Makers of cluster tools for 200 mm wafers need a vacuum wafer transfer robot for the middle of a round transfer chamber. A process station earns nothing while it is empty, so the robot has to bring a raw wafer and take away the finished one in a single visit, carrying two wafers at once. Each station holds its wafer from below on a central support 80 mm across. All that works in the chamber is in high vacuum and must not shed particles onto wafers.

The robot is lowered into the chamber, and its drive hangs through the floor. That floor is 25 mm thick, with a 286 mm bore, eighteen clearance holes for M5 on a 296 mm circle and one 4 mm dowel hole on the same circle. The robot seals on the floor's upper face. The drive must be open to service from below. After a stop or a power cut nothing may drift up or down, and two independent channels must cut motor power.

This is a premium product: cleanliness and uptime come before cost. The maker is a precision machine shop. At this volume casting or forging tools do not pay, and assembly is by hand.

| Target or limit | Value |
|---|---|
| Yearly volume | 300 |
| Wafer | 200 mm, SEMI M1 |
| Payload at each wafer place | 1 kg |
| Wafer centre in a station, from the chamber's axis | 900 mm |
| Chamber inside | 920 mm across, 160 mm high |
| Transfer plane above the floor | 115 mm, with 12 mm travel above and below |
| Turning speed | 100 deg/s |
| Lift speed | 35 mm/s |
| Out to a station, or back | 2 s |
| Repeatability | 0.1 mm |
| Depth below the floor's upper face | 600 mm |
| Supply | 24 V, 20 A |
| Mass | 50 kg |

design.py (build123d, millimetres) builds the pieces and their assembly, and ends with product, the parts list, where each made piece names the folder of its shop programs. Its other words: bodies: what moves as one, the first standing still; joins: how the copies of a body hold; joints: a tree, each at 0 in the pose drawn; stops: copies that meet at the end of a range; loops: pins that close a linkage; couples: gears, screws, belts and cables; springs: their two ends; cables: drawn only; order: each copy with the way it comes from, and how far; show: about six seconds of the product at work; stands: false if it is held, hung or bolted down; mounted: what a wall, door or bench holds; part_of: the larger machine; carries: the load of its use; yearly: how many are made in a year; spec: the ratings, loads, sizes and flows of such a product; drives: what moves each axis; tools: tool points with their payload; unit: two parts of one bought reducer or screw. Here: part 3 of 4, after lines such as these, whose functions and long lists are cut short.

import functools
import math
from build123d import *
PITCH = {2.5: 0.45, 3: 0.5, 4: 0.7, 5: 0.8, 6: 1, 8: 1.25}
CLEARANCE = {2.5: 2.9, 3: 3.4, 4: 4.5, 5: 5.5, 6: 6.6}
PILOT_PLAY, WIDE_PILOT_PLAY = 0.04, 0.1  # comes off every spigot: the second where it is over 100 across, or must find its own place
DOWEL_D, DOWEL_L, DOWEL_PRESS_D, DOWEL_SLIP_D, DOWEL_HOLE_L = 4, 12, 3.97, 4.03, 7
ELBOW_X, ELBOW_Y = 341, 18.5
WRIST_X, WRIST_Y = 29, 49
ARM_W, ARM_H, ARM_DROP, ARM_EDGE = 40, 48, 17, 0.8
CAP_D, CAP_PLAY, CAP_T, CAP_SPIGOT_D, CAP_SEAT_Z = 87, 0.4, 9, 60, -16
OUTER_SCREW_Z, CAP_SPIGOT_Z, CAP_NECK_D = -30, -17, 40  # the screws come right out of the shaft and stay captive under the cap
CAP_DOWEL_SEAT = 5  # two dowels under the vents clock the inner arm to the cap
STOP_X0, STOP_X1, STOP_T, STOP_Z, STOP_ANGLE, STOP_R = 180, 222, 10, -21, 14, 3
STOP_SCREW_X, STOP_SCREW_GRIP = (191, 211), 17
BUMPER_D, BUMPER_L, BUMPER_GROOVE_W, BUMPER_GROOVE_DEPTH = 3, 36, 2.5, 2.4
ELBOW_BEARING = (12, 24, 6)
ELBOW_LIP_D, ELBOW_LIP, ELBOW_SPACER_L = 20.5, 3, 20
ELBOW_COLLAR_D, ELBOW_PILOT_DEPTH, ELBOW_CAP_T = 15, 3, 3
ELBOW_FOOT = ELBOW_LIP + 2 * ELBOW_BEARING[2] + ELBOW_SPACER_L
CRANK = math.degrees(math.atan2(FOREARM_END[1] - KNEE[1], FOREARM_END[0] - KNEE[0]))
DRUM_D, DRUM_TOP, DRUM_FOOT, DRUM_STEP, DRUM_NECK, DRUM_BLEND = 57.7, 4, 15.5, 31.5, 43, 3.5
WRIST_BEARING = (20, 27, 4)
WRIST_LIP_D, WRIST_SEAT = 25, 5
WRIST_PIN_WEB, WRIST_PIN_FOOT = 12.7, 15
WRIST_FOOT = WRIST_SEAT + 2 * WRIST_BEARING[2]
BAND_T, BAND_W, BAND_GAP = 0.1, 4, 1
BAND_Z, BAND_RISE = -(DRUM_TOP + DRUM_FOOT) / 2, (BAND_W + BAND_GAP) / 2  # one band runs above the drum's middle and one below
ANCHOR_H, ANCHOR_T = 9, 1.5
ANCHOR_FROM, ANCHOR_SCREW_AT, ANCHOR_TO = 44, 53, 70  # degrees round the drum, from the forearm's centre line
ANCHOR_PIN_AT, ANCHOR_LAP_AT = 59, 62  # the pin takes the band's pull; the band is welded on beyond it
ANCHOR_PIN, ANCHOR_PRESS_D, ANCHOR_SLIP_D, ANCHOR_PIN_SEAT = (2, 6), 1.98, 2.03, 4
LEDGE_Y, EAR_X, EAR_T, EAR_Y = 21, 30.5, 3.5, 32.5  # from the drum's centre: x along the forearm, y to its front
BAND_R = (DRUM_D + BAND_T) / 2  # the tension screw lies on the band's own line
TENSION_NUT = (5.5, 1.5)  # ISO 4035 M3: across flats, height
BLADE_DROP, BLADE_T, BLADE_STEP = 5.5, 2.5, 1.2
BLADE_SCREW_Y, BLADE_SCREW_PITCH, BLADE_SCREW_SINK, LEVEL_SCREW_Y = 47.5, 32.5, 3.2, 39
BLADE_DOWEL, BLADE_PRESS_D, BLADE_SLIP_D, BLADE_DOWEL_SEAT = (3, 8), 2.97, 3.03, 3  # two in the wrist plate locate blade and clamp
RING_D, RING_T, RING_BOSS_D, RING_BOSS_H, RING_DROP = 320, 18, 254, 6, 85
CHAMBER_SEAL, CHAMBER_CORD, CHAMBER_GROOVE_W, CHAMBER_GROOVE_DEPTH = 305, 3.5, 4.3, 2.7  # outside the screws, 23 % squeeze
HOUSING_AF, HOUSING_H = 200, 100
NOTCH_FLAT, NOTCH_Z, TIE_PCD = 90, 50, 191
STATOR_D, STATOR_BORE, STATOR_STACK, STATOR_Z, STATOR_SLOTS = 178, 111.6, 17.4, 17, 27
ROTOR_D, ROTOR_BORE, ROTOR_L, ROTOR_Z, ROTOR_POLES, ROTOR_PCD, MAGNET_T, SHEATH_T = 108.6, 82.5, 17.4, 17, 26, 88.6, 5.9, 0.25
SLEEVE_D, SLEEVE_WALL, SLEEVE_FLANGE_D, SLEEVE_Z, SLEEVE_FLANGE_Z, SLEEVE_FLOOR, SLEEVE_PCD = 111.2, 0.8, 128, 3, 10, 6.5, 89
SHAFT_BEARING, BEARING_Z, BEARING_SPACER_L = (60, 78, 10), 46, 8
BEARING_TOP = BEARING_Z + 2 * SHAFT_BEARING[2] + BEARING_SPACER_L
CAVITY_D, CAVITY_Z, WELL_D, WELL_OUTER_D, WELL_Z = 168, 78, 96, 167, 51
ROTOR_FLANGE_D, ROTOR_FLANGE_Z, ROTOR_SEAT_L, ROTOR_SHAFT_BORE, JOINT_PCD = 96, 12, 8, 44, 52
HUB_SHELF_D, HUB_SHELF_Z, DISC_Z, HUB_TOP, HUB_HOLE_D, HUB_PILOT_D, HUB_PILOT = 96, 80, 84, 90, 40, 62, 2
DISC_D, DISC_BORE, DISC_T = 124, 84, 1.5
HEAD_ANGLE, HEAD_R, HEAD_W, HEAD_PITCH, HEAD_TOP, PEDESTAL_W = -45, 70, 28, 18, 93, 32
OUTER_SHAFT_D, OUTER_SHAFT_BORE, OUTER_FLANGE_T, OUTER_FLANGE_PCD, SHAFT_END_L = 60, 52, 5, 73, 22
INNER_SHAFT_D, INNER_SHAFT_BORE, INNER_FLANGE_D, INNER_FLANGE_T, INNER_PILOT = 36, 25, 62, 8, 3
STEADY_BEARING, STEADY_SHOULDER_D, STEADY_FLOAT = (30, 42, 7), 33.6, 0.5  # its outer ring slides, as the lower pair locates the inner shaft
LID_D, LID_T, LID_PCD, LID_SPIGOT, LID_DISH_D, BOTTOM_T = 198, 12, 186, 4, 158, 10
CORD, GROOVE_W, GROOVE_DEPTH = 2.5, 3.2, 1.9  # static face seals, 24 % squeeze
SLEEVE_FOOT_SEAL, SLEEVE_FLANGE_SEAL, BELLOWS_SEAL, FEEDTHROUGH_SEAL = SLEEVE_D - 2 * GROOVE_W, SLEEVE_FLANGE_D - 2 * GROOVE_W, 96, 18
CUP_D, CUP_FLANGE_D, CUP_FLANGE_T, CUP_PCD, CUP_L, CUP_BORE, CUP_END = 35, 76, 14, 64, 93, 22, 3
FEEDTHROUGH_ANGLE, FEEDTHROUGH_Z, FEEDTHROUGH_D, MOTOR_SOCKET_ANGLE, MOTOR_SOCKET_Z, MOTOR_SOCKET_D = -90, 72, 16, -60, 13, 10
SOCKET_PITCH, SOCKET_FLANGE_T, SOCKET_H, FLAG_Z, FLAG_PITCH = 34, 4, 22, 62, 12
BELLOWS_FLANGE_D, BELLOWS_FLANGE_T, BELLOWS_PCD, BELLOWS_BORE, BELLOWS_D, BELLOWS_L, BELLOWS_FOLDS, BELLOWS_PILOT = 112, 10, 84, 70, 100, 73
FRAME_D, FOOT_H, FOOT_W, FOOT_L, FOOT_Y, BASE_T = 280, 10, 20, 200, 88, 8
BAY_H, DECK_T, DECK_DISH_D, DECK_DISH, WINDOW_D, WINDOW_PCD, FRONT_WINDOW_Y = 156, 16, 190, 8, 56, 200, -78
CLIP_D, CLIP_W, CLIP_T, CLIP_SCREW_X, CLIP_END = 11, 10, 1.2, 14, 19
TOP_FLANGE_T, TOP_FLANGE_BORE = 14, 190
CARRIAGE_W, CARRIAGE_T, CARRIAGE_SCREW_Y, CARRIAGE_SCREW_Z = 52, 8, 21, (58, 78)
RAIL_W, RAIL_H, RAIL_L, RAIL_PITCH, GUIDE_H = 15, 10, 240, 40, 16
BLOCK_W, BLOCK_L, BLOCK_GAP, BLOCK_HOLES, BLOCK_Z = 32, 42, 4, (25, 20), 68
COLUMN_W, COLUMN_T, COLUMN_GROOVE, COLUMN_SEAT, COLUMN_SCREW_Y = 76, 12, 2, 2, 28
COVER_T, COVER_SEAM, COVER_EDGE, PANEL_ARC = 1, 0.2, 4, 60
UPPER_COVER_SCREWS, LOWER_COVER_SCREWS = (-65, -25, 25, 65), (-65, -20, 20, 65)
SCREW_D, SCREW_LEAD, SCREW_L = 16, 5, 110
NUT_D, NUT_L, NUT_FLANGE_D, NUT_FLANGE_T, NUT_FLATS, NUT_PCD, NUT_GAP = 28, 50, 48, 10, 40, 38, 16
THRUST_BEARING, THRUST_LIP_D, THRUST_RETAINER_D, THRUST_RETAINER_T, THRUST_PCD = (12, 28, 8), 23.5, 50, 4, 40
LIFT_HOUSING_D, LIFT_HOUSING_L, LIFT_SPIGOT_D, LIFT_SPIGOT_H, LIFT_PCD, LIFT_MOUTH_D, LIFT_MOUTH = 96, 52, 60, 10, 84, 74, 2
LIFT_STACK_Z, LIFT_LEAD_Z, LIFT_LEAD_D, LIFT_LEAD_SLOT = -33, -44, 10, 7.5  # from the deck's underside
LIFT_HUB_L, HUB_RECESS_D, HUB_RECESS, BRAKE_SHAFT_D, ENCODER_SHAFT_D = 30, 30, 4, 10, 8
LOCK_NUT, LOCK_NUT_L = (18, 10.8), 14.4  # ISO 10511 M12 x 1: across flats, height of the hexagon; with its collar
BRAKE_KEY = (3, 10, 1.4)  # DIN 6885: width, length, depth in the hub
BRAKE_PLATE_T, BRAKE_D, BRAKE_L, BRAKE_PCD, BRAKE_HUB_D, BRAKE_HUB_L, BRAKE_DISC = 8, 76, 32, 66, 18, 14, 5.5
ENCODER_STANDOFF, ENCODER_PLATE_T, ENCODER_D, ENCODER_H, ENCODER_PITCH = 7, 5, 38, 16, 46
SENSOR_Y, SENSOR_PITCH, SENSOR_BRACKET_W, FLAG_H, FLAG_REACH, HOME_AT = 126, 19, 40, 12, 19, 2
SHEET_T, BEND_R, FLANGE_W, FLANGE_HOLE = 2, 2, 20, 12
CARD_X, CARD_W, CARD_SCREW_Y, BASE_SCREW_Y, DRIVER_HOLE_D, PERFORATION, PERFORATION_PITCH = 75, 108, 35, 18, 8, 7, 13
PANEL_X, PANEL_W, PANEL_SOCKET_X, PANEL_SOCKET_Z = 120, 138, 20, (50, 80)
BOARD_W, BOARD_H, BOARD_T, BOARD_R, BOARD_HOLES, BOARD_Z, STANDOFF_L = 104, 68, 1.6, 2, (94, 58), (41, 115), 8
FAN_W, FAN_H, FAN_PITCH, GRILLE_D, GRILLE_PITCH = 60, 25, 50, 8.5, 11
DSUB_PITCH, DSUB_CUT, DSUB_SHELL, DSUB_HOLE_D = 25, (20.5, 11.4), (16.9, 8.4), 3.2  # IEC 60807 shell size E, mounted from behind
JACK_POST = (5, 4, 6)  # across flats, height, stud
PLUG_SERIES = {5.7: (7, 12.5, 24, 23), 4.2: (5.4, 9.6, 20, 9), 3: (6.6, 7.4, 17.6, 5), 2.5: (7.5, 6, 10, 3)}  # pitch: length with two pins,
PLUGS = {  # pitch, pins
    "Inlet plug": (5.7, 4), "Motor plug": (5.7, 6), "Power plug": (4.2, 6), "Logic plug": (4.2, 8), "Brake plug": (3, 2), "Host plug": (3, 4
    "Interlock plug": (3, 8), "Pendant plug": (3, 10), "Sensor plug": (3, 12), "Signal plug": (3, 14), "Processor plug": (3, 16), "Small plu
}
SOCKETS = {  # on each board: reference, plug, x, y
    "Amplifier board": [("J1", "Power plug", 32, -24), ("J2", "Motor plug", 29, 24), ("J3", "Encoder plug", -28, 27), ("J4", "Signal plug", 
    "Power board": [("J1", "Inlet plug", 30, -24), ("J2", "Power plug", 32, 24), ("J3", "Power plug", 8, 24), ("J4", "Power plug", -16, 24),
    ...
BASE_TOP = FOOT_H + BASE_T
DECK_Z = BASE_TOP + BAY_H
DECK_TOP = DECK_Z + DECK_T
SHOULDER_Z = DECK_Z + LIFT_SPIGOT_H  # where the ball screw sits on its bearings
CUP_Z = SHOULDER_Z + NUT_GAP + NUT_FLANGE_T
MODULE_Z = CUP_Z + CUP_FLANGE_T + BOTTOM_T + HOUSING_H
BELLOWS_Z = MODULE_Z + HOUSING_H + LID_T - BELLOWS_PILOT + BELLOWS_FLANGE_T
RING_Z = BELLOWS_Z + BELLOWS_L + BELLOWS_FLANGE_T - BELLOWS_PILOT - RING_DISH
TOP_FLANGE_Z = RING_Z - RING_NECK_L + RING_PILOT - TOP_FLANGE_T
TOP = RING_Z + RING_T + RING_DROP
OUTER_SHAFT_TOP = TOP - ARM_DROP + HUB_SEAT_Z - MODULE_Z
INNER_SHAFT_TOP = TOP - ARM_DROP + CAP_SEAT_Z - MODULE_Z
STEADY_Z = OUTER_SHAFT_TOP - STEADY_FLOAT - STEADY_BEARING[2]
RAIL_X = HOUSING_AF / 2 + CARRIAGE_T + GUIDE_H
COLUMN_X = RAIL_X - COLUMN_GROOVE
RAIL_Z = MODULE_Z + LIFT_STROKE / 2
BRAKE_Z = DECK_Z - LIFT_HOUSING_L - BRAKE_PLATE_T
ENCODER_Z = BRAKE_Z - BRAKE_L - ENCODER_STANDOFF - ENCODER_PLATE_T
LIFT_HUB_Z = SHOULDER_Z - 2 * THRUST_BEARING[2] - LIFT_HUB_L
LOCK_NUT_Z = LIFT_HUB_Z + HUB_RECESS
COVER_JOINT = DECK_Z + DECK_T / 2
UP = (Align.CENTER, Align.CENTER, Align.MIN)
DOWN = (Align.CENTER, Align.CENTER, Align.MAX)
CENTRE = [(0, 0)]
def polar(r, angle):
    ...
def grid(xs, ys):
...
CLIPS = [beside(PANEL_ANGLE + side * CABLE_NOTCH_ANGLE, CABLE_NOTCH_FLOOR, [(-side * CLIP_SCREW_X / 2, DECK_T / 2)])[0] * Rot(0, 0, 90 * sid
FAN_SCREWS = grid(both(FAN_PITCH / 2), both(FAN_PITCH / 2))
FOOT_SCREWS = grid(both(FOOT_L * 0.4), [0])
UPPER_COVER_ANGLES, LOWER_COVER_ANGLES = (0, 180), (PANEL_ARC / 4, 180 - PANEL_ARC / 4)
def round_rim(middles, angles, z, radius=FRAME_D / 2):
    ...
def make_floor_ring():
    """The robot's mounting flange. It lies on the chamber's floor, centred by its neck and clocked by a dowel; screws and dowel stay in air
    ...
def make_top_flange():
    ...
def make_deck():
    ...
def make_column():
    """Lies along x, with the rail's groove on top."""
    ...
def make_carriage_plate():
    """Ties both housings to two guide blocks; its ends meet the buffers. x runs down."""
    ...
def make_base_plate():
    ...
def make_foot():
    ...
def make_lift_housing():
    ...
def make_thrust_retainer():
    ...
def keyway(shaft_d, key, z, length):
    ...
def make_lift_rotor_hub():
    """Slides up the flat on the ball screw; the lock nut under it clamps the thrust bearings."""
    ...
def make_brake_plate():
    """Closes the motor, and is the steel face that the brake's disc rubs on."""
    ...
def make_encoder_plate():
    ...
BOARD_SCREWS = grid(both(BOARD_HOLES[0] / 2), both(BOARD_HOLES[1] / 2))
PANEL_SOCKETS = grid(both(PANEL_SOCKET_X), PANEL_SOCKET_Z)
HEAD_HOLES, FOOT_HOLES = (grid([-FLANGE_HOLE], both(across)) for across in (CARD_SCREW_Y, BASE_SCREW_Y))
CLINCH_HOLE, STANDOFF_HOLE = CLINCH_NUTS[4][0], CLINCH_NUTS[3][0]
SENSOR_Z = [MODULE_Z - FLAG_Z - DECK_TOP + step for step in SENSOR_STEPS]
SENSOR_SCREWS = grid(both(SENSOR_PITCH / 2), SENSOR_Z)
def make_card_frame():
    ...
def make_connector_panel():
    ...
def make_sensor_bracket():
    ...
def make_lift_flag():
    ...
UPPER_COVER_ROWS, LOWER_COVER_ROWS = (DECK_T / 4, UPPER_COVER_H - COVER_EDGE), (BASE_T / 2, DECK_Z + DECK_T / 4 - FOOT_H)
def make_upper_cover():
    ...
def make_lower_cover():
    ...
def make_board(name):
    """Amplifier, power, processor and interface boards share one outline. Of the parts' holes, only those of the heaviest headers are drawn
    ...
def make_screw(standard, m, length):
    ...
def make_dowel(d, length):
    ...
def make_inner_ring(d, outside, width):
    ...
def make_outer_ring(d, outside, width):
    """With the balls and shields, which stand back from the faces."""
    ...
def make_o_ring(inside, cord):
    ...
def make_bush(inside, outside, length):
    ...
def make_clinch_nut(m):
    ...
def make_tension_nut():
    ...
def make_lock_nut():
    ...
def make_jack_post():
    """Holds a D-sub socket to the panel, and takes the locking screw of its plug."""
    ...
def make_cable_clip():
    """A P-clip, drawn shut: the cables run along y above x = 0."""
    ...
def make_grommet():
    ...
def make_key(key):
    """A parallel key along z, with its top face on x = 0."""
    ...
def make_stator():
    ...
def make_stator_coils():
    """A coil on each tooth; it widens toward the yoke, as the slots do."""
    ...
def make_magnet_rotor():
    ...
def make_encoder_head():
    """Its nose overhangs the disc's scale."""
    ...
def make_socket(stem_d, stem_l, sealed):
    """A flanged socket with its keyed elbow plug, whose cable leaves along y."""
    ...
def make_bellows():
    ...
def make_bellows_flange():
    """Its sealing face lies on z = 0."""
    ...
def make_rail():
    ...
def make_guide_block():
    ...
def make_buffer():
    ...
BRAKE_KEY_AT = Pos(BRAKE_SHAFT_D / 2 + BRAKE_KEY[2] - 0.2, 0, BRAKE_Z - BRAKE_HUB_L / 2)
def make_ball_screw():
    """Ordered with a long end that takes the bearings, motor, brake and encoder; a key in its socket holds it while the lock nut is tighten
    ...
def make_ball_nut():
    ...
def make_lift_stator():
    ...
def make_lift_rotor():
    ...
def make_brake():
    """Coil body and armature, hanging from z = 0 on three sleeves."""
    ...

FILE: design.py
def make_brake_disc():
    with BuildPart() as disc:
        revolve(half_section(-BRAKE_HUB_L, [(BRAKE_HUB_D, -BRAKE_DISC), (BRAKE_PCD - 9, 0)], [(BRAKE_SHAFT_D + 0.02, 0)]), Axis.Z)
        keyway(BRAKE_SHAFT_D, BRAKE_KEY, -BRAKE_HUB_L, BRAKE_HUB_L)
    return disc.part


def make_lift_encoder():
    with BuildPart() as case:
        with BuildSketch():
            SlotCenterToCenter(ENCODER_PITCH, 8)
        extrude(amount=-3)
        Cylinder(ENCODER_D / 2, ENCODER_H, align=DOWN)
        with Locations((0, -ENCODER_D / 2, -ENCODER_H / 2)):
            Box(14, 10, 6)  # its plug
        bore(above(0, CENTRE), ENCODER_D - 6, ENCODER_H - 2)
        bore(above(0, ENCODER_SCREWS), CLEARANCE[3], 3)
    return case.part


def make_lift_encoder_disc():
    with BuildPart() as disc:
        revolve(half_section(-12, [(14, -7), (ENCODER_D - 7, -6), (14, -2)], [(ENCODER_SHAFT_D - 0.02, -2)], edge=0), Axis.Z)
    return disc.part


def make_slot_sensor():
    with BuildPart() as sensor:
        Box(7, SENSOR_PITCH + 7, 3, align=UP)
        Box(7, 12.6, 15, align=UP)
        bore(above(3, grid([0], both(SENSOR_PITCH / 2))), 3.2, 3)
        with Locations((0, 0, 5)):
            Box(7, 5, 10, align=UP, mode=Mode.SUBTRACT)
    return sensor.part


def make_fan():
    with BuildPart() as fan:
        with BuildSketch():
            RectangleRounded(FAN_W, FAN_W, 4)
            Circle(FAN_W / 2 - 1.5, mode=Mode.SUBTRACT)
        extrude(amount=FAN_H)
        Cylinder(13, FAN_H, align=UP)
        with Locations((0, 0, FAN_H)):
            with PolarLocations(FAN_W / 3, 4):
                Box(FAN_W / 3 - 1, 3, 2.5, align=DOWN)
        with Locations((0, 0, FAN_H * 0.44)):
            with PolarLocations(FAN_W / 3 - 0.5, 7):
                Box(15, 1, 18, rotation=(40, 0, 0))
        bore(above(FAN_H, FAN_SCREWS), CLEARANCE[4], FAN_H)
    return fan.part


def make_dsub():
    """Shell size E, mounted from behind; the panel's inner face is z = 0."""
    with BuildPart() as socket_body:
        with BuildSketch():
            RectangleRounded(12.5, DSUB_PITCH + 6, 1.5)
        extrude(amount=-4)
        with BuildSketch():
            Trapezoid(*DSUB_SHELL, 80, rotation=90)
            fillet(vertices(), 2)
        extrude(amount=6)
        Box(9, 17, 12, align=DOWN)
        bore(above(0, grid([0], both(DSUB_PITCH / 2))), 3, 4)
    return socket_body.part


def make_plug(kind):
    """A board's keyed header with its plug."""
    pitch, pins = PLUGS[kind]
    shortest, width, height, _ = PLUG_SERIES[pitch]
    length = shortest + pitch * (pins / 2 - 1)
    with BuildPart() as plug:
        Box(length, width, height * 0.6, align=UP)
        Box(length - 1, width - 1, height, align=UP)
        with Locations((0, width / 2, height * 0.4)):
            Box(3.4, 2, height * 0.5, align=UP)  # latch
    return plug.part


# ================================================================ where the copies lie
def level(z, angle=0):
    return Pos(0, 0, z) * Rot(0, 0, angle)


FLIP = Rot(180, 0, 0)
ARMS = [level(TOP - ARM_DROP), level(TOP - ARM_DROP, 180)]  # outer, inner
SIDES = [level(TOP, 180), level(TOP)]  # blade A, blade B
WRISTS = within(SIDES, [Pos(0, WRIST_Y)])
LEFT_FOREARMS = within(SIDES, [Pos(-ELBOW_X, ELBOW_Y)])
RIGHT_FOREARMS = within(SIDES, [Pos(ELBOW_X, ELBOW_Y) * Rot(0, 0, 180)])
# The four forearms, always in this order: A left, A right, B left, B right.
ELBOW_AXES = within(SIDES, above(-ARM_DROP, grid(both(ELBOW_X), [ELBOW_Y])))
DRUMS = within(WRISTS, [Pos(-WRIST_X, 0) * Rot(0, 0, 180 + CRANK), Pos(WRIST_X, 0) * Rot(0, 0, -CRANK)])
MOUNTS = [drum * level(BAND_Z) * Rot(180 * (k % 2), 0, 0) for k, drum in enumerate(DRUMS)]
ANCHOR_HEEL = Pos(*polar(DRUM_D / 2, ANCHOR_FROM))
ANCHOR_TILT = math.degrees(BAND_T / polar(DRUM_D / 2, ANCHOR_LAP_AT - ANCHOR_FROM)[1])  # the band lifts its toe
ANCHORS = within(MOUNTS, [ANCHOR_HEEL * Rot(0, 0, -ANCHOR_TILT) * ANCHOR_HEEL.inverse()])
TENSIONERS = within(MOUNTS, [level(-BAND_RISE)])
STOPS = within(ARMS, [level(STOP_Z), level(STOP_Z) * FLIP])
BLADES = within(WRISTS, [level(-BLADE_DROP)])
ELBOW_RINGS = within(ELBOW_AXES, [level(-ELBOW_LIP - ELBOW_BEARING[2]), level(-ELBOW_FOOT)])
WRIST_RINGS = within(DRUMS, [level(-WRIST_SEAT - WRIST_BEARING[2]), level(-WRIST_FOOT)])
ELBOW_COVERS = within(ARMS, [Pos(ELBOW_X, 0, -ARM_H)])

MODULE = level(MODULE_Z)
MOTORS = [MODULE, MODULE * Rot(0, 180, 0)]  # upper, lower
LIDS = within(MOTORS, [level(HOUSING_H)])
SHAFT_RINGS = within(MOTORS, [level(BEARING_Z), level(BEARING_TOP - SHAFT_BEARING[2])])
BELLOWS_ENDS = [level(BELLOWS_Z - BELLOWS_FLANGE_T), level(BELLOWS_Z + BELLOWS_L + BELLOWS_FLANGE_T) * FLIP]
SIDEWAYS = [level(0), level(0, 180)]
INWARD = Rot(0, -90, 0)  # x up, z toward the centre axis
RAILS = within(SIDEWAYS, [Pos(RAIL_X, 0, RAIL_Z) * INWARD])
BLOCKS = within(SIDEWAYS, [Pos(RAIL_X, 0, MODULE_Z + z) * INWARD for z in both(BLOCK_Z)])
CARRIAGES = within(SIDEWAYS, [Pos(HOUSING_AF / 2, 0, MODULE_Z) * Rot(0, 90, 0)])
CARDS = [level(BASE_TOP, angle) * Pos(CARD_X, 0) for angle in CARD_ANGLES]
PANEL = level(BASE_TOP, PANEL_ANGLE) * Pos(PANEL_X, 0)
# Board seats: lower and upper on +x, on +y and on -x.
SEATS = within(CARDS, [Plane((STANDOFF_L - SHEET_T, 0, z), x_dir=(0, 1, 0), z_dir=(1, 0, 0)).location for z in BOARD_Z])
BOARDS = {"Amplifier board": SEATS[1::2], "Interface board": SEATS[:1], "Processor board": SEATS[2:3], "Power board": SEATS[4:5]}
HEADERS = {(f"{board}-{k + 1}", ref): (kind, seat * Pos(x, y, BOARD_T)) for board, seats in BOARDS.items() for k, seat in enumerate(seats) for ref, kind, x, y in SOCKETS[board]}
DSUBS = within([PANEL], beside(0, -SHEET_T, PANEL_SOCKETS))  # power, then host, pendant and interlock
BRACKET = level(DECK_TOP, 90) * Pos(SENSOR_Y + SHEET_T, 0)
SENSORS = within([BRACKET], beside(180, SHEET_T, grid([0], SENSOR_Z)))

AT = {
    "Outer upper arm": ARMS[:1],
    "Inner upper arm": ARMS[1:],
    "Hub cap": ARMS[:1],
    "Outer hub screw": within(ARMS[:1], above(OUTER_SCREW_Z, OUTER_SCREWS)),
    "Inner hub screw": within(ARMS[:1], above(-4.2, INNER_SCREWS)),
    "Hub cap screw": within(ARMS[:1], above(-5.2, CAP_SCREWS)),
    "Hub cap dowel": within(ARMS[:1], above(CAP_DOWEL_SEAT - CAP_T - DOWEL_L, CAP_DOWELS)),
    "Stop block": STOPS,
    "Stop screw": within(STOPS, beside(90, ARM_W / 2 + STOP_SCREW_GRIP, [(-x, 0) for x in STOP_SCREW_X])),
    "Bumper": within(STOPS, [STOP_FACE * Pos(0, BUMPER_D / 2 - BUMPER_GROOVE_DEPTH) * Rot(0, 90, 0)]),
    "Elbow bearing outer ring": ELBOW_RINGS,
    "Elbow bearing inner ring": ELBOW_RINGS,
    "Elbow inner spacer": within(ELBOW_AXES, [level(ELBOW_BEARING[2] - ELBOW_FOOT)]),
    "Elbow outer spacer": within(ELBOW_AXES, [level(ELBOW_BEARING[2] - ELBOW_FOOT)]),
    "Elbow pin": ELBOW_AXES,
    "Elbow cap": within(ELBOW_AXES, [level(-ELBOW_FOOT - ELBOW_CAP_T)]),
    "Elbow screw": within(ELBOW_AXES, below(-ELBOW_FOOT - ELBOW_CAP_T, CENTRE)),
    "Elbow cover": ELBOW_COVERS,
    "Elbow cover screw": within(ELBOW_COVERS, below(0, COVER_SCREWS)),
    "Left forearm": LEFT_FOREARMS,
    "Right forearm": RIGHT_FOREARMS,
    "Wrist bearing outer ring": WRIST_RINGS,
    "Wrist bearing inner ring": WRIST_RINGS,
    "Wrist retainer": within(DRUMS, [level(-DRUM_FOOT)]),
    "Retainer screw": within(DRUMS, below(-DRUM_FOOT, RETAINER_SCREWS)),
    "Wrist pin": DRUMS,
    "Wrist screw": within(DRUMS, below(-WRIST_PIN_WEB, CENTRE)),
    "Wrist plate": WRISTS,
    "Band anchor": ANCHORS,
    "Anchor screw": within(MOUNTS, beside(ANCHOR_SCREW_AT, DRUM_D / 2 + BAND_T / 2 + ANCHOR_T, CENTRE)),
    "Anchor pin": within(MOUNTS, beside(ANCHOR_PIN_AT, DRUM_D / 2 - ANCHOR_PIN_SEAT, [(0, BAND_RISE)])),
    "Band rear wrap": within(MOUNTS, [level(BAND_RISE)]),
    "Band front wrap": TENSIONERS,
    "Band tensioner": TENSIONERS,
    "Tension screw": within(TENSIONERS, beside(0, EAR_X + EAR_T, [(-BAND_R, 0)])),
    "Tension nut": within(TENSIONERS, beside(0, EAR_X - TENSION_NUT[1], [(-BAND_R, 0)])),
    "Blade dowel": within(BLADES, below(BLADE_DOWEL_SEAT, BLADE_DOWELS)),
    "Blade": BLADES,

    "Wafer pad": within(BLADES, above(-BLADE_STEP, PADS)),
    "Blade clamp": within(BLADES, [level(-BLADE_T)]),
    "Blade screw": within(WRISTS, above(-BLADE_SCREW_SINK, BLADE_SCREWS)),
    "Levelling screw": within(WRISTS, above(4 - BLADE_DROP, LEVEL_SCREWS)),
    "Outer hub dowel": within([MODULE], above(OUTER_SHAFT_TOP - DOWEL_L / 2, OUTER_DOWEL)),
    "Inner hub dowel": within([MODULE], above(INNER_SHAFT_TOP - DOWEL_L / 2, INNER_DOWELS)),

    "Motor housing": MOTORS,
    "Housing dowel": within(MOTORS, above(-DOWEL_L / 2, TIE_DOWEL)),
    "Housing screw": within(MOTORS, above(NOTCH_Z, TIE_CLEAR)),
    "Stator": within(MOTORS, [level(STATOR_Z)]),
    "Stator coils": within(MOTORS, [level(STATOR_Z)]),
    "Stator screw": within(MOTORS, below(STATOR_Z, STATOR_SCREWS)),
    "Shaft bearing outer ring": SHAFT_RINGS,
    "Shaft bearing inner ring": SHAFT_RINGS,
    "Bearing inner spacer": within(MOTORS, [level(BEARING_Z + SHAFT_BEARING[2])]),
    "Bearing outer spacer": within(MOTORS, [level(BEARING_Z + SHAFT_BEARING[2])]),
    "Isolation sleeve": MOTORS,
    "Sleeve screw": within(MOTORS, below(BEARING_Z - SLEEVE_FLOOR + 3.2, SLEEVE_SCREWS)),
    "Bearing clamp ring": MOTORS,
    "Clamp ring screw": within(MOTORS, below(CLAMP_RING_Z, CLAMP_RING_SCREWS)),
    "Sleeve foot seal": within(MOTORS, [level(BEARING_Z - GROOVE_DEPTH / 2)]),
    "Sleeve flange seal": within(MOTORS, [level(SLEEVE_Z + GROOVE_DEPTH / 2)]),
    "Centre plate": [MODULE],
    "Rotor shaft": MOTORS,
    "Encoder hub dowel": within(MOTORS, above(ROTOR_SHAFT_END - DOWEL_L / 2, JOINT_DOWEL)),
    "Outer shaft dowel": within([MODULE], above(HUB_TOP + OUTER_FLANGE_T - DOWEL_L, OUTER_FLANGE_DOWEL)),
    "Inner shaft dowel": within(MOTORS[1:], above(ROTOR_FLANGE_Z - DOWEL_L / 2, JOINT_DOWEL)),
    "Magnet rotor": within(MOTORS, [level(ROTOR_Z)]),
    "Rotor screw": within(MOTORS, below(ROTOR_FLANGE_Z, ROTOR_SCREWS)),
    "Encoder hub": MOTORS,
    "Encoder hub screw": within(MOTORS, above(HUB_TOP - HUB_PILOT - 4.2, JOINT_SCREWS)),
    "Encoder disc": within(MOTORS, [level(DISC_Z)]),
    "Encoder head": within(MOTORS, [HEAD * level(CAVITY_Z)]),
    "Encoder head screw": within(MOTORS, within([HEAD], above(HEAD_TOP - 5, HEAD_SCREWS))),
    "Feedthrough": within(MOTORS, FEEDTHROUGH),
    "Feedthrough seal": within(within(MOTORS, FEEDTHROUGH), [level(GROOVE_DEPTH / 2)]),
    "Motor socket": within(MOTORS, MOTOR_SOCKET),
    "Socket screw": within(within(MOTORS, FEEDTHROUGH + MOTOR_SOCKET), above(SOCKET_FLANGE_T, SOCKET_SCREWS)),
    "Outer shaft": [MODULE],
    "Outer shaft screw": within([MODULE], above(HUB_TOP + OUTER_FLANGE_T, OUTER_FLANGE_SCREWS)),
    "Inner shaft": [MODULE],
    "Inner shaft screw": within([MODULE], above(INNER_FLANGE_T - ROTOR_FLANGE_Z, JOINT_SCREWS)),
    "Steady bearing outer ring": [MODULE * level(STEADY_Z)],
    "Steady bearing inner ring": [MODULE * level(STEADY_Z)],
    "Steady spacer": [MODULE * level(STEADY_Z + STEADY_BEARING[2])],
    "Lid seal": sunk(LIDS, GROOVE_DEPTH / 2),
    "Module lid": LIDS[:1],
    "Lid screw": within(LIDS[:1], above(LID_T - 5.2, LID_SCREWS)) + within(LIDS[1:], above(BOTTOM_T - 3.2, LID_SCREWS)),
    "Bottom plate": LIDS[1:],
    "Cup seal": [LIDS[1] * level(BOTTOM_T - GROOVE_DEPTH / 2)],
    "Screw cup": [level(CUP_Z)],
    "Cup screw": below(CUP_Z + 4.2, CUP_SCREWS),
    "Bellows": [level(BELLOWS_Z)],
    "Bellows flange": BELLOWS_ENDS,
    "Bellows seal": within(BELLOWS_ENDS, [level(GROOVE_DEPTH / 2)]),
    "Bellows screw": within(BELLOWS_ENDS[:1], below(6 + BELLOWS_PILOT - LID_T, BELLOWS_SCREWS)) + above(RING_Z + RING_T + RING_BOSS_H - 8, BELLOWS_SCREWS),
    "Lift flag": [MOTORS[1] * Plane((0, HOUSING_AF / 2, FLAG_Z), x_dir=(-1, 0, 0), z_dir=(0, 1, 0)).location],
    "Flag screw": within(MOTORS[1:], beside(90, HOUSING_AF / 2 + SHEET_T, FLAG_SCREWS)),

    "Carriage plate": CARRIAGES,
    "Carriage screw": within(CARRIAGES, above(CARRIAGE_T, [(side * z, y) for y, z in CARRIAGE_SCREWS for side in (1, -1)])),
    "Guide rail": RAILS,
    "Guide block": BLOCKS,
    "Block screw": within(BLOCKS, above(GUIDE_H + CARRIAGE_T - 3.3, [(along, across) for across, along in BLOCK_SCREWS])),
    "Column": within(SIDEWAYS, [Pos(COLUMN_X, 0, DECK_TOP - COLUMN_SEAT) * INWARD]),
    "Rail screw": within(RAILS, below(COLUMN_GROOVE - COLUMN_T, grid(RAIL_SCREWS, [0]))),
    "Column screw": below(DECK_Z + 7.5, COLUMN_SCREWS) + above(TOP_FLANGE_Z + TOP_FLANGE_T - 5.5, COLUMN_SCREWS),
    "Deck": [level(DECK_Z)],
    "Cable clip": within([level(DECK_Z)], CLIPS),
    "Clip screw": within(within([level(DECK_Z)], CLIPS), above(2 * CLIP_T, [(CLIP_SCREW_X, 0)])),
    "Top flange": [level(TOP_FLANGE_Z)],
    "Buffer": above(DECK_TOP, BUFFERS) + below(TOP_FLANGE_Z, BUFFERS),
    "Floor ring": [level(RING_Z)],
    "Floor ring screw": below(TOP_FLANGE_Z + 5.5, RING_SCREWS),
    "Floor ring dowel": above(RING_Z - DOWEL_L / 2, RING_DOWEL),
    "Chamber seal": [level(RING_Z + CHAMBER_GROOVE_DEPTH - CHAMBER_CORD / 2)],

    "Ball screw": [level(0)],
    "Ball nut": [level(CUP_Z)],
    "Ball nut screw": below(CUP_Z - NUT_FLANGE_T, NUT_SCREWS),
    "Lift housing": [level(DECK_Z)],
    "Lift housing screw": above(DECK_TOP - DECK_DISH, LIFT_SCREWS),
    "Thrust bearing outer ring": [level(SHOULDER_Z - k * THRUST_BEARING[2]) for k in (2, 1)],
    "Thrust bearing inner ring": [level(SHOULDER_Z - k * THRUST_BEARING[2]) for k in (2, 1)],
    "Thrust retainer": [level(SHOULDER_Z)],
    "Thrust retainer screw": above(SHOULDER_Z + THRUST_RETAINER_T, THRUST_SCREWS),
    "Lift stator": [level(DECK_Z + LIFT_STACK_Z)],
    "Grommet": beside(-90, LIFT_HOUSING_D / 2, [(0, DECK_Z + LIFT_LEAD_Z)]),
    "Lift rotor": [level(DECK_Z + LIFT_STACK_Z)],
    "Lift rotor hub": [level(LIFT_HUB_Z)],
    "Lock nut": [level(LOCK_NUT_Z) * FLIP],
    "Brake plate": [level(BRAKE_Z)],
    "Brake plate screw": below(BRAKE_Z + 4.2, LIFT_SCREWS),
    "Brake key": [BRAKE_KEY_AT],
    "Brake": [level(BRAKE_Z)],
    "Brake disc": [level(BRAKE_Z)],
    "Encoder standoff": above(ENCODER_Z + ENCODER_PLATE_T, BRAKE_SCREWS),
    "Encoder plate": [level(ENCODER_Z)],
    "Brake screw": below(ENCODER_Z, BRAKE_SCREWS),
    "Lift encoder": [level(ENCODER_Z)],
    "Lift encoder disc": [level(ENCODER_Z)],
    "Lift encoder screw": below(ENCODER_Z - 3, ENCODER_SCREWS),
    "Sensor bracket": [BRACKET],
    "Bracket screw": above(DECK_TOP + SHEET_T, BRACKET_SCREWS),
    "Sensor nut": within([BRACKET], beside(0, 0, SENSOR_SCREWS)),
    "Lift sensor": SENSORS,
    "Sensor screw": within(SENSORS, above(3, grid([0], both(SENSOR_PITCH / 2)))),

    "Card frame": CARDS,
    "Connector panel": [PANEL],
    "Clinch nut": within(CARDS + [PANEL], above(SHEET_T, FOOT_HOLES)),
    "Card frame screw": below(DECK_Z - SHEET_T, CARD_SCREWS),
    "Board standoff": within(SEATS, above(-STANDOFF_L, BOARD_SCREWS)),
    **BOARDS,
    "Board screw": within(SEATS, above(BOARD_T, BOARD_SCREWS)),
    **{plug: [place for kind, place in HEADERS.values() if kind == plug] for plug in PLUGS},
    "Power socket": DSUBS[:1],
    "Signal socket": DSUBS[1:],
    "Jack post": within(DSUBS, above(SHEET_T, grid([0], both(DSUB_PITCH / 2)))),
    "Base plate": [level(FOOT_H)],
    "Base screw": below(FOOT_H + 4.2, BASE_SCREWS),
    "Fan": [level(BASE_TOP)],
    "Fan screw": above(BASE_TOP + FAN_H, FAN_SCREWS),
    "Foot": above(0, grid([0], both(FOOT_Y))),
    "Foot screw": within(above(0, grid([0], both(FOOT_Y))), below(5.5, FOOT_SCREWS)),
    "Upper cover": [level(COVER_JOINT, angle) for angle in UPPER_COVER_ANGLES],
    "Lower cover": [level(FOOT_H, angle) for angle in LOWER_COVER_ANGLES],
    "Cover screw": [place for z in UPPER_COVER_ROWS for place in round_rim(UPPER_COVER_ANGLES, UPPER_COVER_SCREWS, COVER_JOINT + z, FRAME_D / 2 + COVER_T)]
    + [place for z in LOWER_COVER_ROWS for place in round_rim(LOWER_COVER_ANGLES, LOWER_COVER_SCREWS, FOOT_H + z, FRAME_D / 2 + COVER_T)],
}

# All are stainless. Those in vacuum are vented and silver-plated, and those in the pivots have a PEEK locking pellet; drawn plain
SCREWS = {
    "Outer hub screw": ("ISO4762", 4, 10), "Inner hub screw": ("ISO4762", 4, 20), "Hub cap screw": ("ISO4762", 5, 12), "Stop screw": ("ISO4762", 4, 25),
    "Elbow screw": ("ISO4762", 5, 50), "Elbow cover screw": ("ISO10642", 3, 10), "Retainer screw": ("ISO10642", 2.5, 8), "Wrist screw": ("ISO7380", 4, 8),
    "Anchor screw": ("ISO7380", 2.5, 6), "Tension screw": ("ISO7380", 3, 14), "Blade screw": ("ISO4762", 3, 10), "Clip screw": ("ISO7380", 4, 10),
    "Levelling screw": ("ISO4026", 4, 4), "Housing screw": ("ISO4762", 5, 60), "Stator screw": ("ISO4762", 3, 25), "Sleeve screw": ("ISO4762", 3, 10),
    "Rotor screw": ("ISO4762", 3, 12), "Encoder hub screw": ("ISO4762", 4, 14), "Encoder head screw": ("ISO4762", 3, 16), "Socket screw": ("ISO4762", 3, 10),
    "Outer shaft screw": ("ISO4762", 4, 12), "Inner shaft screw": ("ISO4762", 4, 16), "Lid screw": ("ISO4762", 5, 16), "Cup screw": ("ISO4762", 4, 16),
    "Bellows screw": ("ISO4762", 4, 10), "Flag screw": ("ISO4762", 3, 8), "Carriage screw": ("ISO4762", 4, 16), "Block screw": ("ISO4762", 3, 8),
    "Rail screw": ("ISO7380", 4, 16), "Column screw": ("ISO4762", 5, 16), "Floor ring screw": ("ISO4762", 5, 20), "Ball nut screw": ("ISO4762", 5, 18),
    "Lift housing screw": ("ISO4762", 5, 16), "Thrust retainer screw": ("ISO10642", 3, 10), "Brake plate screw": ("ISO4762", 4, 12), "Brake screw": ("ISO4762", 4, 50),
    "Lift encoder screw": ("ISO4762", 3, 8), "Bracket screw": ("ISO4762", 4, 10), "Sensor screw": ("ISO7380", 3, 8), "Card frame screw": ("ISO4762", 4, 10),
    "Board screw": ("ISO7380", 3, 6), "Base screw": ("ISO4762", 4, 8), "Fan screw": ("ISO4762", 4, 30),
    "Foot screw": ("ISO4762", 5, 12), "Cover screw": ("ISO7380", 3, 8), "Clamp ring screw": ("ISO10642", 3, 16),
}
# Each O-ring is 1 to 3 % smaller than the spigot or groove that it is stretched on, and so stays on while its joint is closed.
SEALS = {  # free bore, fitted bore, cord
    "Sleeve foot seal": (103, SLEEVE_FOOT_SEAL, CORD), "Sleeve flange seal": (120, SLEEVE_FLANGE_SEAL, CORD), "Feedthrough seal": (17.5, FEEDTHROUGH_SEAL, CORD),
    "Lid seal": (165, CAVITY_D - WIDE_PILOT_PLAY, CORD), "Cup seal": (34, CUP_D - PILOT_PLAY, CORD), "Bellows seal": (95, BELLOWS_SEAL, CORD), "Chamber seal": (300, CHAMBER_SEAL, CHAMBER_CORD),
}
DOWELS = {
    **dict.fromkeys(("Outer hub dowel", "Inner hub dowel", "Hub cap dowel", "Housing dowel", "Encoder hub dowel", "Outer shaft dowel", "Inner shaft dowel", "Floor ring dowel"), (DOWEL_D, DOWEL_L)),
    "Blade dowel": BLADE_DOWEL, "Anchor pin": ANCHOR_PIN,
}


def placed(name, shape=None):
    """Every copy of a piece; screws, dowels and seals take their shape from their tables."""
    shape = shape or (make_screw(*SCREWS[name]) if name in SCREWS else make_dowel(*DOWELS[name]) if name in DOWELS else make_o_ring(*SEALS[name][1:]))
    return [place * shape for place in AT[name]]


if __name__ == "__main__":
    assembly = Compound(children=[
        *placed("Outer upper arm", make_outer_upper_arm()),  # Outer upper arm
        *placed("Inner upper arm", make_inner_upper_arm()),  # Inner upper arm
        *placed("Hub cap", make_hub_cap()),  # Hub cap
        *placed("Outer hub screw"),  # Outer hub screw
        *placed("Inner hub screw"),  # Inner hub screw
        *placed("Hub cap screw"),  # Hub cap screw
        *placed("Hub cap dowel"),  # Hub cap dowel
        *placed("Stop block", make_stop_block()),  # Stop block
        *placed("Stop screw"),  # Stop screw
        *placed("Bumper", make_bumper()),  # Bumper
        *placed("Elbow bearing outer ring", make_outer_ring(*ELBOW_BEARING)),  # Elbow bearing outer ring
        *placed("Elbow bearing inner ring", make_inner_ring(*ELBOW_BEARING)),  # Elbow bearing inner ring
        *placed("Elbow inner spacer", make_elbow_inner_spacer()),  # Elbow inner spacer
        *placed("Elbow outer spacer", make_elbow_outer_spacer()),  # Elbow outer spacer
        *placed("Elbow pin", make_elbow_pin()),  # Elbow pin
        *placed("Elbow cap", make_elbow_cap()),  # Elbow cap
        *placed("Elbow screw"),  # Elbow screw
        *placed("Elbow cover", make_elbow_cover()),  # Elbow cover
        *placed("Elbow cover screw"),  # Elbow cover screw
        *placed("Left forearm", make_left_forearm()),  # Left forearm
        *placed("Right forearm", make_right_forearm()),  # Right forearm
        *placed("Wrist bearing outer ring", make_outer_ring(*WRIST_BEARING)),  # Wrist bearing outer ring
        *placed("Wrist bearing inner ring", make_inner_ring(*WRIST_BEARING)),  # Wrist bearing inner ring
        *placed("Wrist retainer", make_wrist_retainer()),  # Wrist retainer
        *placed("Retainer screw"),  # Retainer screw
        *placed("Wrist pin", make_wrist_pin()),  # Wrist pin
        *placed("Wrist screw"),  # Wrist screw
        *placed("Wrist plate", make_wrist_plate()),  # Wrist plate
        *placed("Band anchor", make_band_anchor()),  # Band anchor
        *placed("Anchor screw"),  # Anchor screw
        *placed("Anchor pin"),  # Anchor pin
        *placed("Band rear wrap", make_band_rear_wrap()),  # Band rear wrap
        *placed("Band front wrap", make_band_front_wrap()),  # Band front wrap
        *placed("Band tensioner", make_band_tensioner()),  # Band tensioner
        *placed("Tension screw"),  # Tension screw
        *placed("Tension nut", make_tension_nut()),  # Tension nut
        *placed("Blade dowel"),  # Blade dowel
        *placed("Blade", make_blade()),  # Blade
        *placed("Wafer pad", make_wafer_pad()),  # Wafer pad
        *placed("Blade clamp", make_blade_clamp()),  # Blade clamp
        *placed("Blade screw"),  # Blade screw
        *placed("Levelling screw"),  # Levelling screw
        *placed("Outer hub dowel"),  # Outer hub dowel
        *placed("Inner hub dowel"),  # Inner hub dowel
        *placed("Motor housing", make_motor_housing()),  # Motor housing
        *placed("Housing dowel"),  # Housing dowel
        *placed("Housing screw"),  # Housing screw
        *placed("Stator", make_stator()),  # Stator
        *placed("Stator coils", make_stator_coils()),  # Stator coils
        *placed("Stator screw"),  # Stator screw
        *placed("Shaft bearing outer ring", make_outer_ring(*SHAFT_BEARING)),  # Shaft bearing outer ring
        *placed("Shaft bearing inner ring", make_inner_ring(*SHAFT_BEARING)),  # Shaft bearing inner ring
        *placed("Bearing inner spacer", make_bearing_inner_spacer()),  # Bearing inner spacer
        *placed("Bearing outer spacer", make_bearing_outer_spacer()),  # Bearing outer spacer
        *placed("Isolation sleeve", make_isolation_sleeve()),  # Isolation sleeve
        *placed("Sleeve screw"),  # Sleeve screw
        *placed("Bearing clamp ring", make_bearing_clamp_ring()),  # Bearing clamp ring
        *placed("Clamp ring screw"),  # Clamp ring screw
        *placed("Sleeve foot seal"),  # Sleeve foot seal
        *placed("Sleeve flange seal"),  # Sleeve flange seal
        *placed("Centre plate", make_centre_plate()),  # Centre plate
        *placed("Rotor shaft", make_rotor_shaft()),  # Rotor shaft
        *placed("Magnet rotor", make_magnet_rotor()),  # Magnet rotor
        *placed("Rotor screw"),  # Rotor screw
        *placed("Encoder hub", make_encoder_hub()),  # Encoder hub
        *placed("Encoder hub screw"),  # Encoder hub screw
        *placed("Encoder hub dowel"),  # Encoder hub dowel
        *placed("Encoder disc", make_bush(DISC_BORE, DISC_D, DISC_T)),  # Encoder disc
        *placed("Encoder head", make_encoder_head()),  # Encoder head
        *placed("Encoder head screw"),  # Encoder head screw
        *placed("Feedthrough", make_socket(FEEDTHROUGH_D, SOCKET_H, True)),  # Feedthrough
        *placed("Feedthrough seal"),  # Feedthrough seal
        *placed("Motor socket", make_socket(MOTOR_SOCKET_D, 6, False)),  # Motor socket
        *placed("Socket screw"),  # Socket screw
        *placed("Outer shaft", make_outer_shaft()),  # Outer shaft
        *placed("Outer shaft screw"),  # Outer shaft screw
        *placed("Outer shaft dowel"),  # Outer shaft dowel
        *placed("Inner shaft", make_inner_shaft()),  # Inner shaft
        *placed("Inner shaft screw"),  # Inner shaft screw
        *placed("Inner shaft dowel"),  # Inner shaft dowel
        *placed("Steady bearing outer ring", make_outer_ring(*STEADY_BEARING)),  # Steady bearing outer ring
        *placed("Steady bearing inner ring", make_inner_ring(*STEADY_BEARING)),  # Steady bearing inner ring
        *placed("Steady spacer", make_steady_spacer()),  # Steady spacer
        *placed("Lid seal"),  # Lid seal
        *placed("Module lid", make_module_lid()),  # Module lid
        *placed("Lid screw"),  # Lid screw
        *placed("Bottom plate", make_bottom_plate()),  # Bottom plate
        *placed("Cup seal"),  # Cup seal
        *placed("Screw cup", make_screw_cup()),  # Screw cup
        *placed("Cup screw"),  # Cup screw
        *placed("Bellows", make_bellows()),  # Bellows
        *placed("Bellows flange", make_bellows_flange()),  # Bellows flange
        *placed("Bellows seal"),  # Bellows seal
        *placed("Bellows screw"),  # Bellows screw
        *placed("Lift flag", make_lift_flag()),  # Lift flag
        *placed("Flag screw"),  # Flag screw
        *placed("Carriage plate", make_carriage_plate()),  # Carriage plate
        *placed("Carriage screw"),  # Carriage screw
        *placed("Guide rail", make_rail()),  # Guide rail
        *placed("Guide block", make_guide_block()),  # Guide block
        *placed("Block screw"),  # Block screw
        *placed("Column", make_column()),  # Column
        *placed("Rail screw"),  # Rail screw
        *placed("Column screw"),  # Column screw
        *placed("Deck", make_deck()),  # Deck
        *placed("Cable clip", make_cable_clip()),  # Cable clip
        *placed("Clip screw"),  # Clip screw
        *placed("Top flange", make_top_flange()),  # Top flange
        *placed("Buffer", make_buffer()),  # Buffer
        *placed("Floor ring", make_floor_ring()),  # Floor ring
        *placed("Floor ring screw"),  # Floor ring screw
        *placed("Floor ring dowel"),  # Floor ring dowel
        *placed("Chamber seal"),  # Chamber seal
        *placed("Ball screw", make_ball_screw()),  # Ball screw
        *placed("Ball nut", make_ball_nut()),  # Ball nut
        *placed("Ball nut screw"),  # Ball nut screw
        *placed("Lift housing", make_lift_housing()),  # Lift housing
        *placed("Lift housing screw"),  # Lift housing screw
        *placed("Thrust bearing outer ring", make_outer_ring(*THRUST_BEARING)),  # Thrust bearing outer ring
        *placed("Thrust bearing inner ring", make_inner_ring(*THRUST_BEARING)),  # Thrust bearing inner ring
        *placed("Thrust retainer", make_thrust_retainer()),  # Thrust retainer
        *placed("Thrust retainer screw"),  # Thrust retainer screw
        *placed("Lift stator", make_lift_stator()),  # Lift stator
        *placed("Grommet", make_grommet()),  # Grommet
        *placed("Lift rotor", make_lift_rotor()),  # Lift rotor
        *placed("Lift rotor hub", make_lift_rotor_hub()),  # Lift rotor hub
        *placed("Lock nut", make_lock_nut()),  # Lock nut
        *placed("Brake plate", make_brake_plate()),  # Brake plate
        *placed("Brake plate screw"),  # Brake plate screw
        *placed("Brake key", make_key(BRAKE_KEY)),  # Brake key
        *placed("Brake", make_brake()),  # Brake
        *placed("Brake disc", make_brake_disc()),  # Brake disc
        *placed("Encoder standoff", make_bush(4.3, 8, ENCODER_STANDOFF)),  # Encoder standoff
        *placed("Encoder plate", make_encoder_plate()),  # Encoder plate
        *placed("Brake screw"),  # Brake screw
        *placed("Lift encoder", make_lift_encoder()),  # Lift encoder
        *placed("Lift encoder disc", make_lift_encoder_disc()),  # Lift encoder disc
        *placed("Lift encoder screw"),  # Lift encoder screw
        *placed("Sensor bracket", make_sensor_bracket()),  # Sensor bracket
        *placed("Bracket screw"),  # Bracket screw
        *placed("Sensor nut", make_clinch_nut(3)),  # Sensor nut
        *placed("Lift sensor", make_slot_sensor()),  # Lift sensor
        *placed("Sensor screw"),  # Sensor screw
        *placed("Card frame", make_card_frame()),  # Card frame
        *placed("Connector panel", make_connector_panel()),  # Connector panel
        *placed("Clinch nut", make_clinch_nut(4)),  # Clinch nut
        *placed("Card frame screw"),  # Card frame screw
        *placed("Board standoff", make_bush(3, STANDOFF_HOLE, STANDOFF_L)),  # Board standoff
        *placed("Amplifier board", make_board("Amplifier board")),  # Amplifier board
        *placed("Interface board", make_board("Interface board")),  # Interface board
        *placed("Processor board", make_board("Processor board")),  # Processor board
        *placed("Power board", make_board("Power board")),  # Power board
        *placed("Board screw"),  # Board screw
        *placed("Power plug", make_plug("Power plug")),  # Power plug
        *placed("Motor plug", make_plug("Motor plug")),  # Motor plug
        *placed("Signal plug", make_plug("Signal plug")),  # Signal plug
        *placed("Small plug", make_plug("Small plug")),  # Small plug
        *placed("Inlet plug", make_plug("Inlet plug")),  # Inlet plug
        *placed("Logic plug", make_plug("Logic plug")),  # Logic plug
        *placed("Processor plug", make_plug("Processor plug")),  # Processor plug
        *placed("Encoder plug", make_plug("Encoder plug")),  # Encoder plug
        *placed("Host plug", make_plug("Host plug")),  # Host plug
        *placed("Pendant plug", make_plug("Pendant plug")),  # Pendant plug
        *placed("Interlock plug", make_plug("Interlock plug")),  # Interlock plug
        *placed("Sensor plug", make_plug("Sensor plug")),  # Sensor plug
        *placed("Brake plug", make_plug("Brake plug")),  # Brake plug
        *placed("Power socket", make_dsub()),  # Power socket
        *placed("Signal socket", make_dsub()),  # Signal socket
        *placed("Jack post", make_jack_post()),  # Jack post
        *placed("Base plate", make_base_plate()),  # Base plate
        *placed("Base screw"),  # Base screw
        *placed("Fan", make_fan()),  # Fan

        *placed("Fan screw"),  # Fan screw
        *placed("Foot", make_foot()),  # Foot
        *placed("Foot screw"),  # Foot screw
        *placed("Upper cover", make_upper_cover()),  # Upper cover
        *placed("Lower cover", make_lower_cover()),  # Lower cover
        *placed("Cover screw"),  # Cover screw
    ])

# ================================================================ the product
UPWARD, DOWNWARD = [0, 0, 1], [0, 0, -1]
ALUMINIUM, SHEET_ALUMINIUM, STAINLESS, FREE_STAINLESS = "aluminium 6061-T6", "aluminium 5052-H32", "stainless steel 304", "stainless steel 303"
FOREARMS = ["forearm A left", "forearm A right", "forearm B left", "forearm B right"]
ELBOW_ARMS = ["outer arm", "inner arm", "inner arm", "outer arm"]


def each(*names, part=0, of=1):
    """The copies of these pieces, or one of their equal shares."""
    return [f"{name}-{k + 1}" for name in names for k in range(part * len(AT[name]) // of, (part + 1) * len(AT[name]) // of)]


def place_of(copy):
    name, _, number = copy.rpartition("-")
    return AT[name][int(number) - 1]


def numbers(vector):
    return [round(v, 4) + 0.0 for v in vector]


def axis_of(place):
    return numbers(Plane(place).z_dir)


def made(material, finish, *names):
    return {name: {"folder": name.lower().replace(" ", "_"), "material": material, "finish": finish} for name in names}


def unit(bought, material, finish, grams, threads=(), **more):
    return {"bought": bought, "material": material, "finish": finish, "grams": grams, **({"threads": list(threads)} if threads else {}), **more}


def threads(places, m, depth, male=False, pitch=None):
    return [{"male": male, "d": m, "pitch": pitch or PITCH[m], "from": numbers(p.position), "to": numbers((p * Pos(0, 0, -depth)).position)} for p in places]


def bearing(name, bought, grams):
    return {f"{name} bearing {ring} ring": unit(bought, "stainless steel 420", "ground steel", round(grams * share, 1)) for ring, share in (("outer", 0.65), ("inner", 0.35))}


TORQUE_MOTOR = "frameless torque motor 178 x 17.4, bore 82.5, 27 slots, 26 poles, N45SH, 6 N m, 24 V 4 A, peak 18 N m, with thermistor and sheathed vacuum rotor"
LIFT_MOTOR = "frameless torque motor 70 x 18, bore 40, 1.25 N m"
BALL_SCREW = f"ball screw and nut {SCREW_D} x {SCREW_LEAD}, thread {SCREW_L} long, 13.5 kN"
GUIDE = "profile rail and two carriages, miniature 15, tapped from below, 240 long, 4.61 kN"
BELLOWS = "edge-welded bellows AM350, 70 x 100, stroke 42, with flanges"
BAND = "wrist band, cobalt-nickel spring strip 4 x 0.1, cold-rolled and aged, edges rounded and polished, cut to 118.4"
BRAKE = "spring-applied brake 2 N m, 24 V 15 W, bore 10, 76 x 32"
SHAFT_ENCODER = "vacuum absolute optical encoder 124, glass disc and read head, 22 bits a turn, BiSS-C, 5 V"
LIFT_ENCODER = "modular absolute encoder 38, bore 8, 17 bits a turn, multi-turn without battery, BiSS-C, 5 V"

PIECES = {
    **made(ALUMINIUM, "aluminium", "Outer upper arm", "Inner upper arm", "Hub cap", "Stop block", "Elbow cover", "Left forearm", "Right forearm", "Wrist plate", "Blade clamp",
           "Motor housing", "Centre plate", "Module lid", "Bottom plate", "Screw cup", "Floor ring", "Top flange", "Deck", "Column", "Carriage plate", "Base plate", "Foot",
           "Lift housing", "Thrust retainer", "Bearing clamp ring"),
    **made(FREE_STAINLESS, "stainless steel", "Elbow pin", "Elbow cap", "Elbow inner spacer", "Elbow outer spacer", "Wrist pin", "Wrist retainer", "Steady spacer"),
    **made(STAINLESS, "stainless steel", "Band anchor", "Band tensioner", "Blade", "Isolation sleeve", "Rotor shaft", "Bearing inner spacer", "Bearing outer spacer", "Encoder hub", "Outer shaft", "Inner shaft"),
    **made("steel C45", "blackened steel", "Lift rotor hub", "Brake plate"),
    **made(SHEET_ALUMINIUM, "aluminium", "Encoder plate", "Card frame", "Connector panel", "Sensor bracket", "Lift flag", "Upper cover", "Lower cover"),
    **made("rubber FKM", "#efeee2 plastic", "Wafer pad"),
    **made("FR4", "green", *BOARDS),
    **{name: {"bought": "%s M%gx%g" % size, "finish": "stainless steel"} for name, size in SCREWS.items()},
    **{name: {"bought": f"ORING {free:g}x{cord:g}", "material": "rubber FKM", "finish": "black rubber"} for name, (free, _, cord) in SEALS.items()},
    **{name: {"bought": "ISO2338 %gx%g" % size, "finish": "stainless steel"} for name, size in DOWELS.items()},
    **bearing("Elbow", "stainless ball bearing 6901, 12 x 24 x 6, matched for preload back to back, vacuum grease", 11),
    **bearing("Wrist", "stainless ball bearing 6704, 20 x 27 x 4, matched for preload back to back, vacuum grease", 5),
    **bearing("Shaft", "thin section bearing 60 x 78 x 10, angular contact, matched for preload back to back, 440C, vacuum grease", 105),
    **bearing("Steady", "thin section bearing 30 x 42 x 7, radial, 440C, vacuum grease", 26),
    **bearing("Thrust", "angular contact ball bearing 7001, 12 x 28 x 8, matched for preload back to back", 22),
    "Bumper": unit("FKM cord 3 x 36", "rubber FKM", "black rubber", 0.5),
    **{name: unit(BAND, "cobalt-nickel spring alloy R30003", "stainless steel", 0.2, flexible=True) for name in ("Band rear wrap", "Band front wrap")},
    "Stator": unit(TORQUE_MOTOR, "laminated silicon steel", "steel", 1215),
    "Stator coils": unit(TORQUE_MOTOR, "copper, potted", "copper", 975),
    "Magnet rotor": unit(TORQUE_MOTOR, "steel ring with rare-earth magnets", "nickel", 503, threads(below(0, ROTOR_SCREWS), 3, 8)),
    "Encoder disc": unit(SHAFT_ENCODER, "glass", "chrome", 25),
    "Encoder head": unit(SHAFT_ENCODER, "aluminium, ceramic board", "dark grey paint", 14),
    "Feedthrough": unit("hermetic feedthrough, 9 pins, flanged, with keyed elbow plug", "stainless steel, glass", "stainless steel", 55),
    "Motor socket": unit("flanged motor socket, 6 pins, 15 A, with keyed elbow plug", "zinc, PA6", "nickel", 35),
    "Bellows": unit(BELLOWS, "stainless steel AM350", "stainless steel", 130),
    "Bellows flange": unit(BELLOWS, "stainless steel 316", "stainless steel", 470, threads(below(0, BELLOWS_SCREWS), 4, 8)),
    "Guide rail": unit(GUIDE, "bearing steel", "ground steel", 254, threads(below(0, grid(RAIL_SCREWS, [0])), 4, 7.5)),
    "Guide block": unit(GUIDE, "bearing steel", "ground steel", 59, threads(above(GUIDE_H, [(along, across) for across, along in BLOCK_SCREWS]), 3, 4.5)),
    "Buffer": unit("rubber stop buffer 12 x 10, stud M4", "rubber NBR on steel", "black rubber", 3, threads([Pos()], 4, 8, male=True)),
    "Ball screw": unit(BALL_SCREW, "bearing steel", "bright steel", 245, threads([level(SHOULDER_Z + SCREW_L)], SCREW_D, SCREW_L, True, SCREW_LEAD)
                       + threads([level(LOCK_NUT_Z + 2)], THRUST_BEARING[0], LOCK_NUT_L + 4, True, 1)),
    "Ball nut": unit(BALL_SCREW, "bearing steel", "grey steel", 220, threads([level(NUT_L - NUT_FLANGE_T)], SCREW_D, NUT_L, pitch=SCREW_LEAD)),
    "Lift stator": unit(LIFT_MOTOR, "laminated silicon steel, potted copper", "copper", 273),
    "Lift rotor": unit(LIFT_MOTOR, "steel ring with neodymium magnets", "nickel", 112),
    "Brake key": unit("parallel key DIN6885 A 3 x 3 x 10", "steel C45", "bright steel", 0.7),
    "Lock nut": {"bought": "ISO10511 M12x1"},
    "Tension nut": {"bought": "ISO4035 M3", "finish": "stainless steel"},
    "Grommet": unit("slit rubber sleeve grommet for a 10 mm hole, cable 7, wall 13", "rubber NBR", "black rubber", 1),
    "Cable clip": unit("nylon P-clip 11 mm, 10 wide, M4, black", "PA6", "black plastic", 1, flexible=True),
    "Brake": unit(BRAKE, "mild steel S235", "zinc steel", 597),
    "Brake disc": unit(BRAKE, "steel hub, aluminium disc with linings", "black linings", 53),
    "Encoder standoff": unit("aluminium spacer 4.3 x 8 x 7", "aluminium 6061-T6", "aluminium", 0.7),
    "Lift encoder": unit(LIFT_ENCODER, "PC", "black plastic", 15),
    "Lift encoder disc": unit(LIFT_ENCODER, "PC", "black plastic", 2),
    "Lift sensor": unit("slot photo sensor, 5 mm slot, 24 V, PNP, with plug", "PBT", "black plastic", 3),
    "Clinch nut": {"bought": "CLINCH M4"},
    "Sensor nut": {"bought": "CLINCH M3"},
    "Jack post": unit("D-sub jack post M3, 5 across flats, 4 high, stud 6", "brass C360", "nickel", 0.9, threads([Pos()], 3, JACK_POST[2], male=True)),
    "Board standoff": {"bought": f"STANDOFF M3x{STANDOFF_L}"},
    **{name: unit(f"keyed header and latching plug, {pitch:g} pitch, {pins} pins, {PLUG_SERIES[pitch][3]} A a pin", "PA6", "black plastic", round(0.04 * pins * pitch ** 2, 1))
       for name, (pitch, pins) in PLUGS.items()},
    "Power socket": unit("D-sub power inlet 2W2, shell E, 24 V 40 A", "steel, PBT", "nickel", 12, threads(above(0, grid([0], both(DSUB_PITCH / 2))), 3, 4)),
    "Signal socket": unit("D-sub socket, shell E, 15 pins, 3 A", "steel, PBT", "nickel", 8, threads(above(0, grid([0], both(DSUB_PITCH / 2))), 3, 4)),
    "Fan": unit("axial fan 60 x 60 x 25, 24 V 2 W, 38 m3/h", "PBT-GF30", "black plastic", 60),
}

ON_SHAFT = ("Rotor shaft", "Magnet rotor", "Rotor screw", "Shaft bearing inner ring", "Bearing inner spacer", "Encoder hub", "Encoder hub screw", "Encoder hub dowel", "Encoder disc",
            "Stop block", "Stop screw", "Bumper", "Elbow cover", "Elbow cover screw")
ON_FOREARM = ("Elbow bearing inner ring", "Elbow inner spacer", "Elbow pin", "Elbow cap", "Elbow screw", "Wrist bearing outer ring", "Wrist retainer", "Retainer screw",
              "Band anchor", "Anchor screw", "Anchor pin", "Band rear wrap", "Band front wrap", "Band tensioner", "Tension screw", "Tension nut")
ON_WRIST = ("Wrist plate", "Wrist pin", "Wrist screw", "Wrist bearing inner ring", "Blade", "Blade dowel", "Wafer pad", "Blade clamp", "Blade screw", "Levelling screw")


def forearm(k):
    return f"{'Right' if k % 2 else 'Left'} forearm-{k // 2 + 1}"
